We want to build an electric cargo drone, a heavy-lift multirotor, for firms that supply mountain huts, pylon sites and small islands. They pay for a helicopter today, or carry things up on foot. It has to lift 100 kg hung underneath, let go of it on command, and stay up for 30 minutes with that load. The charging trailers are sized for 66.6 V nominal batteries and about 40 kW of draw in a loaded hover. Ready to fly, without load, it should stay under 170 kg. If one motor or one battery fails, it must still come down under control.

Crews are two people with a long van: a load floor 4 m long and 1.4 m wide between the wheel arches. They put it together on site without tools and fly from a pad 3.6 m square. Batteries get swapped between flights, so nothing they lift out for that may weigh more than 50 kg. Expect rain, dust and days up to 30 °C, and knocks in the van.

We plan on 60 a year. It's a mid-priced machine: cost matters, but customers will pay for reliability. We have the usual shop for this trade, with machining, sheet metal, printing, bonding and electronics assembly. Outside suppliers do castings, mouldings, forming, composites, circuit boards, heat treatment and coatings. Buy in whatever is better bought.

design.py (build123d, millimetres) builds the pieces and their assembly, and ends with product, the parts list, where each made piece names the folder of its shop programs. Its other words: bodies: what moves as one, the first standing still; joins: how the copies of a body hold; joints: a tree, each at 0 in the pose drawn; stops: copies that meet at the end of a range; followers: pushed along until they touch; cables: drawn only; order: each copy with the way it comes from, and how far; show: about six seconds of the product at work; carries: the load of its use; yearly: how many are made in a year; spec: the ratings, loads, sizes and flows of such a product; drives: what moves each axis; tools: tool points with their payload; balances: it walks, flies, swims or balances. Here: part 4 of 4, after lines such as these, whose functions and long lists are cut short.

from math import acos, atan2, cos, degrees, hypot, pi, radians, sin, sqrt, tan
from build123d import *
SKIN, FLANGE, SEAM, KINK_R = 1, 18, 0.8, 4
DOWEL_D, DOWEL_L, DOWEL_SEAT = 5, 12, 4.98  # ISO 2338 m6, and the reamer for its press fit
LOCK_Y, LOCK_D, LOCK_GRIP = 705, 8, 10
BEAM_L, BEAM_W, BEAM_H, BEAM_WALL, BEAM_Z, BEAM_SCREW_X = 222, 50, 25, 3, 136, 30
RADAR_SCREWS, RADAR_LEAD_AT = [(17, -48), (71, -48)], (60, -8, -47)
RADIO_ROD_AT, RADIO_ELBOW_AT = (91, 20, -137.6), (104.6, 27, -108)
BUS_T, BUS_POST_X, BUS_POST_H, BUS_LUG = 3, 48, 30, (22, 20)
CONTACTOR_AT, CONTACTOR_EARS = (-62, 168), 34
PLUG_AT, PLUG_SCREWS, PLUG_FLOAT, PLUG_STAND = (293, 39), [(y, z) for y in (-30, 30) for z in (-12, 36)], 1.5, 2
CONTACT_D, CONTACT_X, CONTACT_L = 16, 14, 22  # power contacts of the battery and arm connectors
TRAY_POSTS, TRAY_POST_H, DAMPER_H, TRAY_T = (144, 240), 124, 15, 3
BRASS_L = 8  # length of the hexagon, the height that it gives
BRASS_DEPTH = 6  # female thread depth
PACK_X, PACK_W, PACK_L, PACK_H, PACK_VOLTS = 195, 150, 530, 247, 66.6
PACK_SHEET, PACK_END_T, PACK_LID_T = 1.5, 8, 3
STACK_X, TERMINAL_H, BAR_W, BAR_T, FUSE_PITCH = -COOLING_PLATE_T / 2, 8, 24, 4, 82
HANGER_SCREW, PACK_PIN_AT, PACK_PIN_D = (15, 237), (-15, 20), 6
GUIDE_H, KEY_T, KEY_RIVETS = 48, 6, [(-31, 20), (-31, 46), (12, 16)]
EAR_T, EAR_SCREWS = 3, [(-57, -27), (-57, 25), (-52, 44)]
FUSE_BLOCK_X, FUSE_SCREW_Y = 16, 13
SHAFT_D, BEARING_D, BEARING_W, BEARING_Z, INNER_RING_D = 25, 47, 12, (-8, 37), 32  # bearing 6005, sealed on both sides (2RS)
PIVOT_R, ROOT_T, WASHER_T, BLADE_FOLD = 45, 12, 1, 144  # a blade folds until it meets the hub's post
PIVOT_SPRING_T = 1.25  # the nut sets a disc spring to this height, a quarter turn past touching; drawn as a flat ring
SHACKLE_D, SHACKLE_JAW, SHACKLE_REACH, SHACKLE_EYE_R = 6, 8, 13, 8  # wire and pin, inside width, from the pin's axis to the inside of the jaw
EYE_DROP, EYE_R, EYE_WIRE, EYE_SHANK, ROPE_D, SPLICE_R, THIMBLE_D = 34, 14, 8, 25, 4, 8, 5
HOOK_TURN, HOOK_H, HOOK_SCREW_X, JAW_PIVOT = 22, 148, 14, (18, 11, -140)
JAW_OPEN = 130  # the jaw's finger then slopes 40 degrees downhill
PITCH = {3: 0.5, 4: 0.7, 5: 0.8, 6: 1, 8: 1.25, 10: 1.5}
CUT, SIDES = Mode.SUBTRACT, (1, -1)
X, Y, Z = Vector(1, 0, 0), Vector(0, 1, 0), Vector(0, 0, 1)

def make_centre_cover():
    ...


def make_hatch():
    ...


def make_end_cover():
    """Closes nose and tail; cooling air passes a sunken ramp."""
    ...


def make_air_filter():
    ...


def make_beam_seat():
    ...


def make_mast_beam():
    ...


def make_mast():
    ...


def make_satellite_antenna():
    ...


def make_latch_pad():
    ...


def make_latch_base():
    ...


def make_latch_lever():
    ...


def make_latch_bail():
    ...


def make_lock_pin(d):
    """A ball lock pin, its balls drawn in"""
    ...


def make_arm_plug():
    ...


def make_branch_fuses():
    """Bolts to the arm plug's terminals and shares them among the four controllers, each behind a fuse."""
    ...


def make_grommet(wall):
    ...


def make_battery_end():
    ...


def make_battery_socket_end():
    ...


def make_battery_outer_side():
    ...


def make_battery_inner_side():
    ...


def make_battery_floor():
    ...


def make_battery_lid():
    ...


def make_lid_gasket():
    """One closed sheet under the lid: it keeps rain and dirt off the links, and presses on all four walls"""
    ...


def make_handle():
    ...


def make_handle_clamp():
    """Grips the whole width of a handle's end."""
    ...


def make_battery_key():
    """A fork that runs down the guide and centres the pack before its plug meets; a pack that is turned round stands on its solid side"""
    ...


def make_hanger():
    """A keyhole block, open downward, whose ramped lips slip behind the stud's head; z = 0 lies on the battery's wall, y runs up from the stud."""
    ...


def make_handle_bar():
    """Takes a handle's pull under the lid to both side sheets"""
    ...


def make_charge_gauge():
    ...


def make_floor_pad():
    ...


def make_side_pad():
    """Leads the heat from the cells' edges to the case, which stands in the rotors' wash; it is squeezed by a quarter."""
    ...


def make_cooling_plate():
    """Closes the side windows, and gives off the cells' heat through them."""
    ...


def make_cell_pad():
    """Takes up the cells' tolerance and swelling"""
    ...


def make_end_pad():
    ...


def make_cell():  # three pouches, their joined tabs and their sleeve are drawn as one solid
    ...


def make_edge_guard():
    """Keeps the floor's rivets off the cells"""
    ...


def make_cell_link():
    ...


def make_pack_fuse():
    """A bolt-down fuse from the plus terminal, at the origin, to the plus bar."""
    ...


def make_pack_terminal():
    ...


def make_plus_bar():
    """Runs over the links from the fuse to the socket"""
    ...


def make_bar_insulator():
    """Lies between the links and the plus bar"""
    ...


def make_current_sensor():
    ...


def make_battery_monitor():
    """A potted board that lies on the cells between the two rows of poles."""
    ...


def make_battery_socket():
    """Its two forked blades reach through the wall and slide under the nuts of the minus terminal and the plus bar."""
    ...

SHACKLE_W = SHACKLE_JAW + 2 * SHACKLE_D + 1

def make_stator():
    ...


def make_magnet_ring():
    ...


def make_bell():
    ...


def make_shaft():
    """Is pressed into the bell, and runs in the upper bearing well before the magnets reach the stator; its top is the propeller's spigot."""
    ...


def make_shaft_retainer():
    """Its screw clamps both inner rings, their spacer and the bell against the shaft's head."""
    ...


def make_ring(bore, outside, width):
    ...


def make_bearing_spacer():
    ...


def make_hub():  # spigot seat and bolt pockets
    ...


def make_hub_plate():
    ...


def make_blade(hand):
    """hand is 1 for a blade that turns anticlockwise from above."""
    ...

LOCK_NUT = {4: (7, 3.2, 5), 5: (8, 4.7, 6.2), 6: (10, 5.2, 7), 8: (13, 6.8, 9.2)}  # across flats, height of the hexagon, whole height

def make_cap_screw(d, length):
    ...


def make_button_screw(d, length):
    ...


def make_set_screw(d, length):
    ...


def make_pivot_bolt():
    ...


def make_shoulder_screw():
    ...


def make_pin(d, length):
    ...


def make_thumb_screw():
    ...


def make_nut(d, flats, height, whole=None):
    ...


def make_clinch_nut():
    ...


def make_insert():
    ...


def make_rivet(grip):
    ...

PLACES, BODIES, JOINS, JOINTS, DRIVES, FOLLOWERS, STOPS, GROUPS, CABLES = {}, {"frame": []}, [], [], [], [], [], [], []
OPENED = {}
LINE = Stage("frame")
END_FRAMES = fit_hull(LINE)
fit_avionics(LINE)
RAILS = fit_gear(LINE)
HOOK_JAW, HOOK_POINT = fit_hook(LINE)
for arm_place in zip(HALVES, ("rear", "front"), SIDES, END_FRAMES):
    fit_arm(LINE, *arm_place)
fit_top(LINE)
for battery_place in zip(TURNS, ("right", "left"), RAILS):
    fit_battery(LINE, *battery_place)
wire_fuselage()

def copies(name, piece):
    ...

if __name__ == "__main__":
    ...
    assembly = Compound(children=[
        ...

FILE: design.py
        *copies("Bearing inner ring", make_ring(SHAFT_D, INNER_RING_D, BEARING_W)),  # Bearing inner ring
        *copies("Bearing spacer", make_bearing_spacer()),  # Bearing spacer
        *copies("Shaft", make_shaft()),  # Shaft
        *copies("Shaft retainer", make_shaft_retainer()),  # Shaft retainer
        *copies("Stator", make_stator()),  # Stator
        *copies("Bell", make_bell()),  # Bell
        *copies("Magnet ring", make_magnet_ring()),  # Magnet ring
        *copies("Hub", make_hub()),  # Hub
        *copies("Pivot bolt", make_pivot_bolt()),  # Pivot bolt
        *copies("Thrust washer", make_ring(8.2, 28, WASHER_T)),  # Thrust washer
        *copies("Blade CW", make_blade(-1)),  # Blade CW
        *copies("Hub plate", make_hub_plate()),  # Hub plate
        *copies("Pivot spring", make_ring(8.2, 20, PIVOT_SPRING_T)),  # Pivot spring
        *copies("Blade CCW", make_blade(1)),  # Blade CCW
        *copies("Arm plug", make_arm_plug()),  # Arm plug
        *copies("Branch fuses", make_branch_fuses()),  # Branch fuses
        *copies("Arm lock pin", make_lock_pin(LOCK_D)),  # Arm lock pin
        *copies("Latch pad", make_latch_pad()),  # Latch pad
        *copies("Latch base", make_latch_base()),  # Latch base
        *copies("Latch lever", make_latch_lever()),  # Latch lever
        *copies("Latch bail", make_latch_bail()),  # Latch bail
        *copies("Centre cover", make_centre_cover()),  # Centre cover
        *copies("Hatch", make_hatch()),  # Hatch
        *copies("End cover", make_end_cover()),  # End cover
        *copies("Air filter", make_air_filter()),  # Air filter
        *copies("Beam seat", make_beam_seat()),  # Beam seat
        *copies("Mast beam", make_mast_beam()),  # Mast beam
        *copies("Beam grommet", make_grommet(BEAM_WALL)),  # Beam grommet
        *copies("Satellite antenna", make_satellite_antenna()),  # Satellite antenna
        *copies("Mast", make_mast()),  # Mast
        *copies("Battery floor", make_battery_floor()),  # Battery floor
        *copies("Battery socket end", make_battery_socket_end()),  # Battery socket end
        *copies("Battery end", make_battery_end()),  # Battery end
        *copies("Battery outer side", make_battery_outer_side()),  # Battery outer side
        *copies("Battery inner side", make_battery_inner_side()),  # Battery inner side
        *copies("Hanger", make_hanger()),  # Hanger
        *copies("Battery key", make_battery_key()),  # Battery key
        *copies("Cooling plate", make_cooling_plate()),  # Cooling plate
        *copies("Floor pad", make_floor_pad()),  # Floor pad
        *copies("End pad", make_end_pad()),  # End pad
        *copies("Side pad", make_side_pad()),  # Side pad
        *copies("Cell", make_cell()),  # Cell
        *copies("Cell pad", make_cell_pad()),  # Cell pad
        *copies("Cell link", make_cell_link()),  # Cell link
        *copies("Edge guard", make_edge_guard()),  # Edge guard
        *copies("Pack fuse", make_pack_fuse()),  # Pack fuse
        *copies("Pack terminal", make_pack_terminal()),  # Pack terminal
        *copies("Plus bar", make_plus_bar()),  # Plus bar
        *copies("Bar insulator", make_bar_insulator()),  # Bar insulator
        *copies("Current sensor", make_current_sensor()),  # Current sensor
        *copies("Battery monitor", make_battery_monitor()),  # Battery monitor
        *copies("Battery socket", make_battery_socket()),  # Battery socket
        *copies("Charge gauge", make_charge_gauge()),  # Charge gauge
        *copies("Handle bar", make_handle_bar()),  # Handle bar
        *copies("Battery lid", make_battery_lid()),  # Battery lid
        *copies("Lid gasket", make_lid_gasket()),  # Lid gasket
        *copies("Handle", make_handle()),  # Handle
        *copies("Handle clamp", make_handle_clamp()),  # Handle clamp
        *copies("Battery lock pin", make_lock_pin(PACK_PIN_D)),  # Battery lock pin
        *copies("Antenna nut", make_nut(6, 10, 3.2)),  # Antenna nut
        *copies("Button screw M10x20", make_button_screw(10, 20)),  # Button screw M10x20
        *copies("Button screw M3x12", make_button_screw(3, 12)),  # Button screw M3x12
        *copies("Button screw M3x4", make_button_screw(3, 4)),  # Button screw M3x4
        *copies("Button screw M3x6", make_button_screw(3, 6)),  # Button screw M3x6
        *copies("Button screw M3x8", make_button_screw(3, 8)),  # Button screw M3x8
        *copies("Button screw M4x10", make_button_screw(4, 10)),  # Button screw M4x10
        *copies("Button screw M4x12", make_button_screw(4, 12)),  # Button screw M4x12
        *copies("Button screw M4x8", make_button_screw(4, 8)),  # Button screw M4x8
        *copies("Button screw M5x10", make_button_screw(5, 10)),  # Button screw M5x10
        *copies("Button screw M5x12", make_button_screw(5, 12)),  # Button screw M5x12
        *copies("Button screw M5x16", make_button_screw(5, 16)),  # Button screw M5x16
        *copies("Button screw M5x20", make_button_screw(5, 20)),  # Button screw M5x20
        *copies("Button screw M6x10", make_button_screw(6, 10)),  # Button screw M6x10
        *copies("Button screw M6x12", make_button_screw(6, 12)),  # Button screw M6x12
        *copies("Button screw M6x16", make_button_screw(6, 16)),  # Button screw M6x16
        *copies("Button screw M8x70", make_button_screw(8, 70)),  # Button screw M8x70
        *copies("Cap screw M4x65", make_cap_screw(4, 65)),  # Cap screw M4x65
        *copies("Cap screw M5x16", make_cap_screw(5, 16)),  # Cap screw M5x16
        *copies("Cap screw M5x25", make_cap_screw(5, 25)),  # Cap screw M5x25
        *copies("Cap screw M5x40", make_cap_screw(5, 40)),  # Cap screw M5x40
        *copies("Cap screw M6x16", make_cap_screw(6, 16)),  # Cap screw M6x16
        *copies("Cap screw M6x25", make_cap_screw(6, 25)),  # Cap screw M6x25
        *copies("Cap screw M6x30", make_cap_screw(6, 30)),  # Cap screw M6x30
        *copies("Cap screw M6x90", make_cap_screw(6, 90)),  # Cap screw M6x90
        *copies("Cap screw M8x16", make_cap_screw(8, 16)),  # Cap screw M8x16
        *copies("Clinch nut M3", make_clinch_nut()),  # Clinch nut M3
        *copies("Clinch stud M6x16", make_pin(6, 16)),  # Clinch stud M6x16
        *copies("Dowel", make_pin(DOWEL_D, DOWEL_L)),  # Dowel
        *copies("Insert M4", make_insert()),  # Insert M4
        *copies("Lock nut M4", make_nut(4, *LOCK_NUT[4])),  # Lock nut M4
        *copies("Lock nut M5", make_nut(5, *LOCK_NUT[5])),  # Lock nut M5
        *copies("Lock nut M6", make_nut(6, *LOCK_NUT[6])),  # Lock nut M6
        *copies("Lock nut M8", make_nut(8, *LOCK_NUT[8])),  # Lock nut M8
        *copies("Nut M3", make_nut(3, 5.5, 2.4)),  # Nut M3
        *copies("Rivet 3x3", make_rivet(2 * PACK_SHEET)),  # Rivet 3x3
        *copies("Rivet 3x5", make_rivet(SKIN + EAR_T + 1)),  # Rivet 3x5
        *copies("Rivet 3x8", make_rivet(KEY_T + 2)),  # Rivet 3x8
        *copies("Set screw M6x16", make_set_screw(6, 16)),  # Set screw M6x16
        *copies("Shoulder screw", make_shoulder_screw()),  # Shoulder screw
        *copies("Stop button nut", make_nut(19, 22, 3)),  # Stop button nut
        *copies("Thumb screw", make_thumb_screw()),  # Thumb screw
    ])

BLACK, GREY, SLATE, NYLON = "#1b1b1d anodised", "#9a9b9d anodised", "#4b4c4f anodised", "#202022 plastic"
AL5052, AL6061, AL7075 = "aluminium 5052-H32", "aluminium 6061-T6", "aluminium 7075-T6"
MADE = {
    (AL5052, GREY): ["Upper panel", "Lower panel"],
    (AL5052, SLATE): ["Deck", "Belly", "Battery outer side"],
    (AL5052, BLACK): ["Rail", "Gear beam", "Tray", "Battery inner side", "Battery floor", "Plug doubler", "Nose doubler", "Cooling plate", "Collar tab"],
    (AL6061, BLACK): ["Stringer", "Main frame", "End frame", "Mast beam", "Bearer", "Leg spacer", "Tray post", "Battery end", "Battery socket end", "Hanger",
                      "Handle bar", "Battery guide", "Sleeve", "Neck", "Saddle", "Collar half", "Motor clamp", "Heat sink", "Motor base", "Bell", "Brace", "Leg tie", "Battery key"],
    (AL6061, SLATE): ["Battery lid", "Skid clamp"],
    (AL6061, "aluminium"): ["Bearing spacer"],
    (AL7075, BLACK): ["Stub", "Ear", "Latch pad", "Hub", "Hub plate", "Cross pin", "Key pin", "Beam pad"],
    (AL7075, SLATE): ["Leg face", "Leg cheek"],
    (AL7075, GREY): ["Skid"],
    ("stainless steel 303", "stainless steel"): ["Battery stud"],
    ("stainless steel 420", "stainless steel"): ["Shaft", "Shaft retainer"],
    ("stainless steel 304", "stainless steel"): ["Sling plate", "Handle clamp"],
    ("phosphor bronze", "bronze"): ["Guide bush", "Key bush"],
    ("copper", "copper"): ["Bus plate", "Plus bar"],
    ("aluminium 1050-H14", "aluminium"): ["Cell link"],
    ("phenolic laminate", NYLON): ["Liner"],
    ("ASA", "#47484b plastic"): ["Centre cover", "Hatch"],
    ("PA12", "#47484b plastic"): ["End cover"],
    ("PA12", NYLON): ["Beam seat", "Mast", "Nose pod", "Cable cleat"],
    ("PA6-GF30", NYLON): ["Pod cover", "Controller case"],
    ("rubber EPDM", "black rubber"): ["Foot", "Lid gasket"],
    ("silicone", "#8a8f96 plastic"): ["Floor pad", "Side pad"],
    ("PC V0", NYLON): ["Bar insulator", "Edge guard"],
    ("foam", NYLON): ["End pad", "Cell pad", "Plug gasket", "Air filter"],
    ("FR4", "green plastic"): ["Power board"],
}


def thread(d, start, way, length, male=False, pitch=None):
    return {"male": male, "d": d, "pitch": pitch or PITCH[d], "from": list(start), "to": list(Vector(start) + way * length)}


def unit(name, grams, material, finish, *threads):
    return {"bought": name, "grams": grams, "material": material, "finish": finish, **({"threads": list(threads)} if threads else {})}


MOTOR = "frameless brushless outrunner motor 128 x 25, 36 slots, 42 poles, 45 KV, 76 V, 24 N m"
LATCH = "toggle latch 60 x 20, wire bail, pierced lever, stainless, 500 N"
HOOK = "electric cargo release hook with worm gear motor and driver, 24 to 80 V, 60 W, 300 kg"
POWER_POLES = "2 poles of 16 mm, 100 V 630 A, 1000 A for 60 s"
STANDARD = {"Cap screw": "ISO4762", "Button screw": "ISO7380", "Set screw": "ISO4026", "Nut": "ISO4032", "Lock nut": "ISO10511", "Clinch nut": "CLINCH", "Clinch stud": "STUD"}
BOUGHT = {
    **{name: {"bought": f"{STANDARD[kind]} {size}", "finish": "stainless steel"} for name in PLACES for kind, _, size in [name.rpartition(" ")] if kind in STANDARD},
    "Pivot bolt": unit("close-tolerance hexagon bolt M8 x 40, plain shank 26, 10.9, zinc flake", 20, "steel", "zinc steel", thread(8, (0, 0, -26), -Z, 14, True)),
    "Insert M4": {"bought": "INSERT M4x6"},
    "Bearing outer ring": {"bought": "BEARING 6005"},
    "Bearing inner ring": {"bought": "BEARING 6005"},
    "Rivet 3x3": {"bought": "RIVET 3x3"},
    "Rivet 3x5": {"bought": "RIVET 3x5"},
    "Rivet 3x8": {"bought": "RIVET 3x8"},
    "Dowel": {"bought": f"ISO2338 {DOWEL_D}x{DOWEL_L}", "finish": "stainless steel"},
    "Shoulder screw": unit("flanged shoulder screw for grommets, M4 x 5, shoulder 5 x 7", 3.5, "stainless steel", "stainless steel", thread(4, (0, 0, -7), -Z, 5, True)),
    "Arm tube": unit("roll-wrapped carbon fibre tube 90 x 82, twill face, 110 GPa along it, supplied cut and drilled", 1950, "carbon fibre", "#232426 plastic"),
    "Thumb screw": unit("knurled thumb screw M6 x 30, with collar, head 24 x 15", 30, "steel", "blackened steel", thread(6, (0, 0, 0), -Z, 30, True)),
    "Standoff": unit("male-female hexagon standoff M3 x 8 + 6, 5.5 across flats, brass", 1.78, "brass", "brass", thread(3, (0, 0, -0.75), -Z, 5.25, True), thread(3, (0, 0, BRASS_L), -Z, BRASS_DEPTH)),
    "Thrust washer": unit("steel-backed bronze and PTFE composite thrust washer 8.2 x 28 x 1, 140 MPa", 4, "steel", "zinc steel"),
    "Pivot spring": unit("disc spring DIN 2093 20 x 8.2 x 1, 1.55 free, 990 N as fitted, zinc flake", 2, "spring steel", "zinc steel"),
    "Shim": unit("stainless shim washer 5.3 x 10 x 0.5", 0.2, "stainless steel", "stainless steel"),
    "Stator": unit(MOTOR, 1050, "electrical steel", "copper"),
    "Magnet ring": unit(MOTOR, 530, "steel", "#d4d5d7 paint"),
    "Blade CCW": unit("carbon folding propeller blade 57 x 20 inch, steel-bushed root, CCW", 230, "carbon fibre", "#2a2b2d plastic"),
    "Blade CW": unit("carbon folding propeller blade 57 x 20 inch, steel-bushed root, CW", 230, "carbon fibre", "#2a2b2d plastic"),
    "Controller": unit("sensorless FOC motor speed controller, potted, IP67, 18S, 80 V, 120 A, 200 A peak, CAN, lamp output 12 V", 240, "epoxy", NYLON),
    "Phase plug": unit("sealed blind-mate motor plug, 3 poles of 6 mm, 100 V 130 A, 200 A peak", 18, "PA6-GF30", NYLON),
    "Phase socket": unit("sealed blind-mate motor socket, 3 floating poles of 6 mm, 100 V 130 A, 200 A peak", 16, "PA6-GF30", NYLON),
    "Pod plug": unit("sealed, keyed, latching plug, 2 poles of 7 mm, 100 V 150 A, 200 A peak, and 4 signal pins", 22, "PA6-GF30", "#d9a514 plastic"),
    "Pod socket": unit("sealed, keyed, latching socket, 2 poles of 7 mm, 100 V 150 A, 200 A peak, and 2 signal pins", 14, "PA6-GF30", "#d9a514 plastic"),
    "Lamp plug": unit("sealed, keyed push-pull plug 8 mm, 2 pins", 2, "PA6", NYLON),
    "Sensor plug": unit("sealed, keyed push-pull plug 10 mm, 4 pins", 4, "PA6", NYLON),
    "Branch fuses": unit("bolt-on fuse block, four fuses 150 A 100 V DC and a minus bar", 130, "PBT-GF30", NYLON),
    "Pod lamp": unit("LED navigation lamp 38, 12 V 1 W", 9, "PC", "#55565a plastic"),
    "Status lamp": unit("LED status lamp 56 x 22, 5 V 0.25 W", 6, "PC", "#c8c9cb plastic"),
    "Arm plug": unit(f"blind-mate connector plug, {POWER_POLES}, and 8 signal pins", 130, "PA6-GF30", NYLON, *[thread(6, (s * CONTACT_X, FUSE_SCREW_Y, 0), -Z, 8) for s in SIDES]),
    "Arm socket": unit(f"blind-mate connector socket, finger-safe, {POWER_POLES}, and 8 signal pins", 160, "PA6-GF30", "#d9a514 plastic"),
    "Battery plug": unit(f"blind-mate battery connector plug, finger-safe, {POWER_POLES}, and 6 auxiliary pins", 280, "PA6-GF30", NYLON, *[thread(4, (PLUG_STAND, *p), X, 5) for p in PLUG_SCREWS]),
    "Battery socket": unit(f"blind-mate battery connector socket, finger-safe, {POWER_POLES}, laminated blades, and 6 auxiliary pins", 220, "PA6-GF30", NYLON),
    "Cell": unit("lithium-ion pouch cell block 3.7 V 150 Ah, three 50 Ah NMC pouches in parallel, 0.5 milliohm, 27 x 143 x 215, in an insulating sleeve", 2070, "aluminium", "aluminium"),
    "Pack fuse": unit("bolt-down battery fuse 600 A 100 V DC, holes 82 apart", 100, "copper", "white plastic"),
    "Pack terminal": unit("weld-on cell terminal, copper-clad aluminium, with an M6 stud", 14, "aluminium", "aluminium", thread(6, (0, 0, TERMINAL_H), Z, 13, True)),
    "Current sensor": unit("coreless Hall current sensor for bus bars, 1000 A, potted", 8, "PBT-GF30", NYLON),
    "Battery monitor": unit("battery management and protection board 18S with thermistors, current input, contactor, timed precharge and fused auxiliary outputs, potted, CAN", 100, "FR4", "green plastic"),
    "Charge gauge": unit("state-of-charge indicator 130 x 14, sealed, CAN", 30, "PC", NYLON),
    "Handle": unit("webbing strap handle 144 x 22, doubled and sewn ends with steel eyelets, 100 kg", 14, "polyester webbing", "#e9ebdc plastic"),
    "Contactor": unit("DC contactor 600 A 100 V, 1000 A for 60 s, economised coil 48 to 95 V 2 W, 0.7 A to pull in", 430, "PA6-GF30", NYLON, *[thread(4, (0, s * CONTACTOR_EARS, 0), Z, 9) for s in SIDES]),
    "Precharge resistor": unit("aluminium-clad wirewound resistor 100 ohm 25 W", 14, "aluminium", "brass"),
    "Cable lug": unit("tinned copper cable lug 70 mm2, M8", 36, "copper", "zinc steel"),
    "Bus insulator": unit("standoff insulator M5 x 30, male-female", 12, "PA6-GF30", "#a32a20 plastic", thread(5, (0, 0, 0), Z, 11), thread(5, (0, 0, BUS_POST_H), Z, 10, True)),
    "Damper": unit("rubber vibration damper 15 x 15 M4, two studs", 8, "rubber", "black rubber", thread(4, (0, 0, 0), -Z, 10, True), thread(4, (0, 0, DAMPER_H), Z, 10, True)),
    "Flight controller": unit("flight controller module with triple IMU, barometer and two supply inputs, 5 V 2.5 W", 90, "aluminium", "#d8641e plastic"),
    "Compass": unit("compass module, sealed, CAN, 5 V 0.1 W", 22, "ASA", "#77787b plastic"),
    "Stop relay": unit("printed-circuit relay 15 x 7.5 x 10, two changeover contacts 2 A 60 W, coil 5 V 0.14 W", 2, "PBT-GF30", NYLON),
    "Satellite receiver": unit("dual-antenna RTK GNSS receiver module, 5 V 1 W", 50, "aluminium", SLATE),
    "Command receiver": unit("diversity command receiver module 2.4 GHz, 5 V 0.5 W", 22, "ABS", NYLON),
    "Satellite antenna": unit("helical GNSS antenna 27.5 x 59", 25, "ABS", NYLON),
    "Radar": unit("obstacle radar sensor 77 GHz, 12 V 3 W", 220, "PC", "#2c2d2f plastic", *[thread(4, (*p, -37), -Z, 8) for p in RADAR_SCREWS]),
    "Radio": unit("telemetry radio module, 12 V 4 W", 170, "aluminium", BLACK, *[thread(3, (39, y, -120), X, 8) for y in (8, 28)], thread(6, RADIO_ROD_AT, Z, 8), thread(6, RADIO_ELBOW_AT, -X, 8)),
    "Radio elbow antenna": unit("hinged rod antenna 130 mm, screw-in", 14, "ABS", NYLON, thread(6, (0, 0, 0), -Z, 6, True)),
    "Radio antenna": unit("rod antenna 105 mm, screw-in", 10, "ABS", NYLON, thread(6, (0, 0, 0), -Z, 6, True)),
    "Side antenna": unit("elbow rod antenna 2.4 GHz with bulkhead stud", 16, "ABS", NYLON, thread(6, (0, 0, 0), -Z, 7, True)),
    "Antenna nut": {"bought": "ISO4035 M6"},
    "Stop button": unit("latching stop push button switch 19 mm, two normally closed gold contacts, IP67, 24 V 3 A", 22, "aluminium", "#b3261e plastic", thread(19, (0, 0, 0), -Z, 14, True, 1)),
    "Stop button nut": unit("panel nut M19 x 1", 4, "brass", "zinc steel", thread(19, (0, 0, 0), Z, 3, pitch=1)),
    "Grommet": unit("rubber grommet 5 x 10 x 1", 0.7, "rubber", "black rubber"),
    "Beam grommet": unit("rubber grommet 5 x 10 x 3", 0.9, "rubber", "black rubber"),
    "Plug grommet": unit("rubber isolating grommet 5 x 10 x 3, flange 14", 0.8, "rubber", "black rubber"),
    "Stub bush": unit("ribbed open bush for tube 50 x 2, nylon", 1.6, "PA6", NYLON),
    "Latch base": unit(LATCH, 4.6, "stainless steel", "blackened steel"),
    "Latch lever": unit(LATCH, 6.2, "stainless steel", "stainless steel"),
    "Latch bail": unit(LATCH, 3.1, "stainless steel", "stainless steel"),
    "Catch plate": unit("catch plate for toggle latch 60, stainless", 2.5, "stainless steel", "stainless steel"),
    "Arm lock pin": unit("ball lock pin 8 x 10, button handle, stainless", 16, "stainless steel", "blackened steel"),
    "Battery lock pin": unit("ball lock pin 6 x 10, button handle, stainless", 10, "stainless steel", "blackened steel"),
    "Lifting eye": unit("swivel lifting eye bolt M8 x 25, 300 kg", 80, "steel", "blackened steel", thread(8, (0, 0, 0), -Z, EYE_SHANK, True)),
    "Sling": unit("Dyneema rope sling 4 mm, made to length, a thimble in each spliced eye, 15 kN", 7, "Dyneema cord", NYLON),
    "Shackle": unit("swivel shackle, jaw and eye, 6 mm, stainless, 400 kg", 32, "stainless steel", "blackened steel", thread(6, (0, 0, -SHACKLE_W / 2), Z, SHACKLE_D + 1)),
    "Shackle pin": unit("socket-head screw pin of the swivel shackle 6 mm", 6, "stainless steel", "blackened steel", thread(6, (0, 0, -SHACKLE_W), Z, SHACKLE_D + 3, True)),
    "Hook case": unit(HOOK, 620, "aluminium", BLACK, *[thread(6, (s * HOOK_SCREW_X, 0, 0), -Z, 14) for s in SIDES]),
    "Hook jaw": unit(HOOK, 30, "stainless steel", "stainless steel"),
}
ROTORS = [drive["joint"] for drive in DRIVES if drive["joint"].endswith("rotor")]

product = {
    "name": "Coaxial heavy-lift cargo drone",
    "yearly": 60,
    "pieces": {**{name: {"folder": name.lower().replace(" ", "_"), "material": material, "finish": finish} for (material, finish), names in MADE.items() for name in names}, **BOUGHT},
    "bodies": BODIES,
    "joins": JOINS,  # every screw in a tapped metal hole has thread-locker; only those that spin are listed
    "joints": sorted(JOINTS, key=lambda j: (j["on"] != "frame") + j["on"].endswith("rotor")),
    "stops": STOPS,
    "followers": FOLLOWERS,
    "drives": DRIVES,
    "tools": [{"on": HOOK_JAW, "at": HOOK_POINT, "payload_kg": 100}],
    "carries": [{"on": [HOOK_JAW], "newtons": 981}],
    "balances": True,  # it flies
    # Rails
    #   66.6 V, 600 A in hover, 1600 A peak: two 18S 150 Ah packs in parallel. Each goes through its 600 A fuse, its 630 A connector and its 600 A
    #     contactor to the bus plates, and from there to each 630 A arm connector (70 mm2, 200 C silicone, d 15). Each way bears four controllers'
    #     480 A for good and their 800 A for a minute, and one pack alone carries the hover through a landing.
    #   66.6 V, 3 A from each monitor, by the battery plug's auxiliary pins (d 5), to its own channel of the power board. Either feeds the
    #     hook motor (d 5) behind a 1.5 A fuse.
    #   66.6 V, 0.7 A to pull in: each monitor's contactor output, through its channel, to its own coil (d 4).
    #   66.6 V, 0.7 A for 5 s at most: each monitor's precharge output, through its channel, a diode and 100 ohm (d 3), to the bus.
    #   5 V, 1 A twice, one from each pack: the flight controller's two inputs (d 4). It feeds both receivers (d 4), the compass (d 3) and the status lamps.
    #     Each supply also holds in its own channel's stop relay.
    #   12 V, 1 A from either pack: radio (d 5), which feeds the radar (d 4).
    # Each motor: its own 200 A controller in the pod, fed from a 150 A branch fuse by a pair of 16 mm2 (d 8), with a CAN lead (d 4), through the pod
    #   plug; three phase leads (d 6) through the phase plug. Sensorless, no brake. The upper controller feeds the pod lamp (d 3); the arm plug
    #   feeds the status lamp (d 2).
    # Flight controller: CAN to each arm socket (d 5) and to each battery monitor by its plug (d 3); coax (d 3) from the four antennas to the receivers.
    # Each monitor: balance looms, current sensor and charge gauge (d 3), auxiliary pins (d 4).
    # Start: by radio, from outside the rotors. With both packs in and within 1 V of each other, the monitors precharge the bus and then close
    #   their contactors. Each holds its own until told to open, or until its cells or current are out of bounds. An empty bay's pins are dead.
    # Stop: the pilot's guarded switch, by two outputs of the command receiver (d 3), past the flight controller; and on the ground a button on
    #   each flank (d 4), with a contact in each channel. Both drop each channel's self-holding relay, which cuts coil and precharge. In the air
    #   the flight controller bridges the buttons, and the channels share no supply, so that one fault can drop one pack at most. The relays stay
    #   out when a stop is released. Only a new start pulls them in, by a pulse through a capacitor, after the flight controller has told both
    #   monitors to open; then comes the precharge. One contact of each relay lies in the coil's line; the other holds the relay in and drives
    #   the transistor in the precharge's line.
    "cables": CABLES,
    "order": GROUPS + LINE.steps,
    "show": [{"move": OPENED, "seconds": 1.5}, {"move": {name: 1440 for name in ROTORS}, "seconds": 3, "steady": True},
             {"move": {"hook jaw": JAW_OPEN, **{name: 2160 for name in ROTORS}}, "seconds": 1.5, "steady": True}],
    "spec": {"grams": 134400, "volts": PACK_VOLTS, "watts": 40000, "run_hours": 0.5, "size": [1960, None, None]},
}
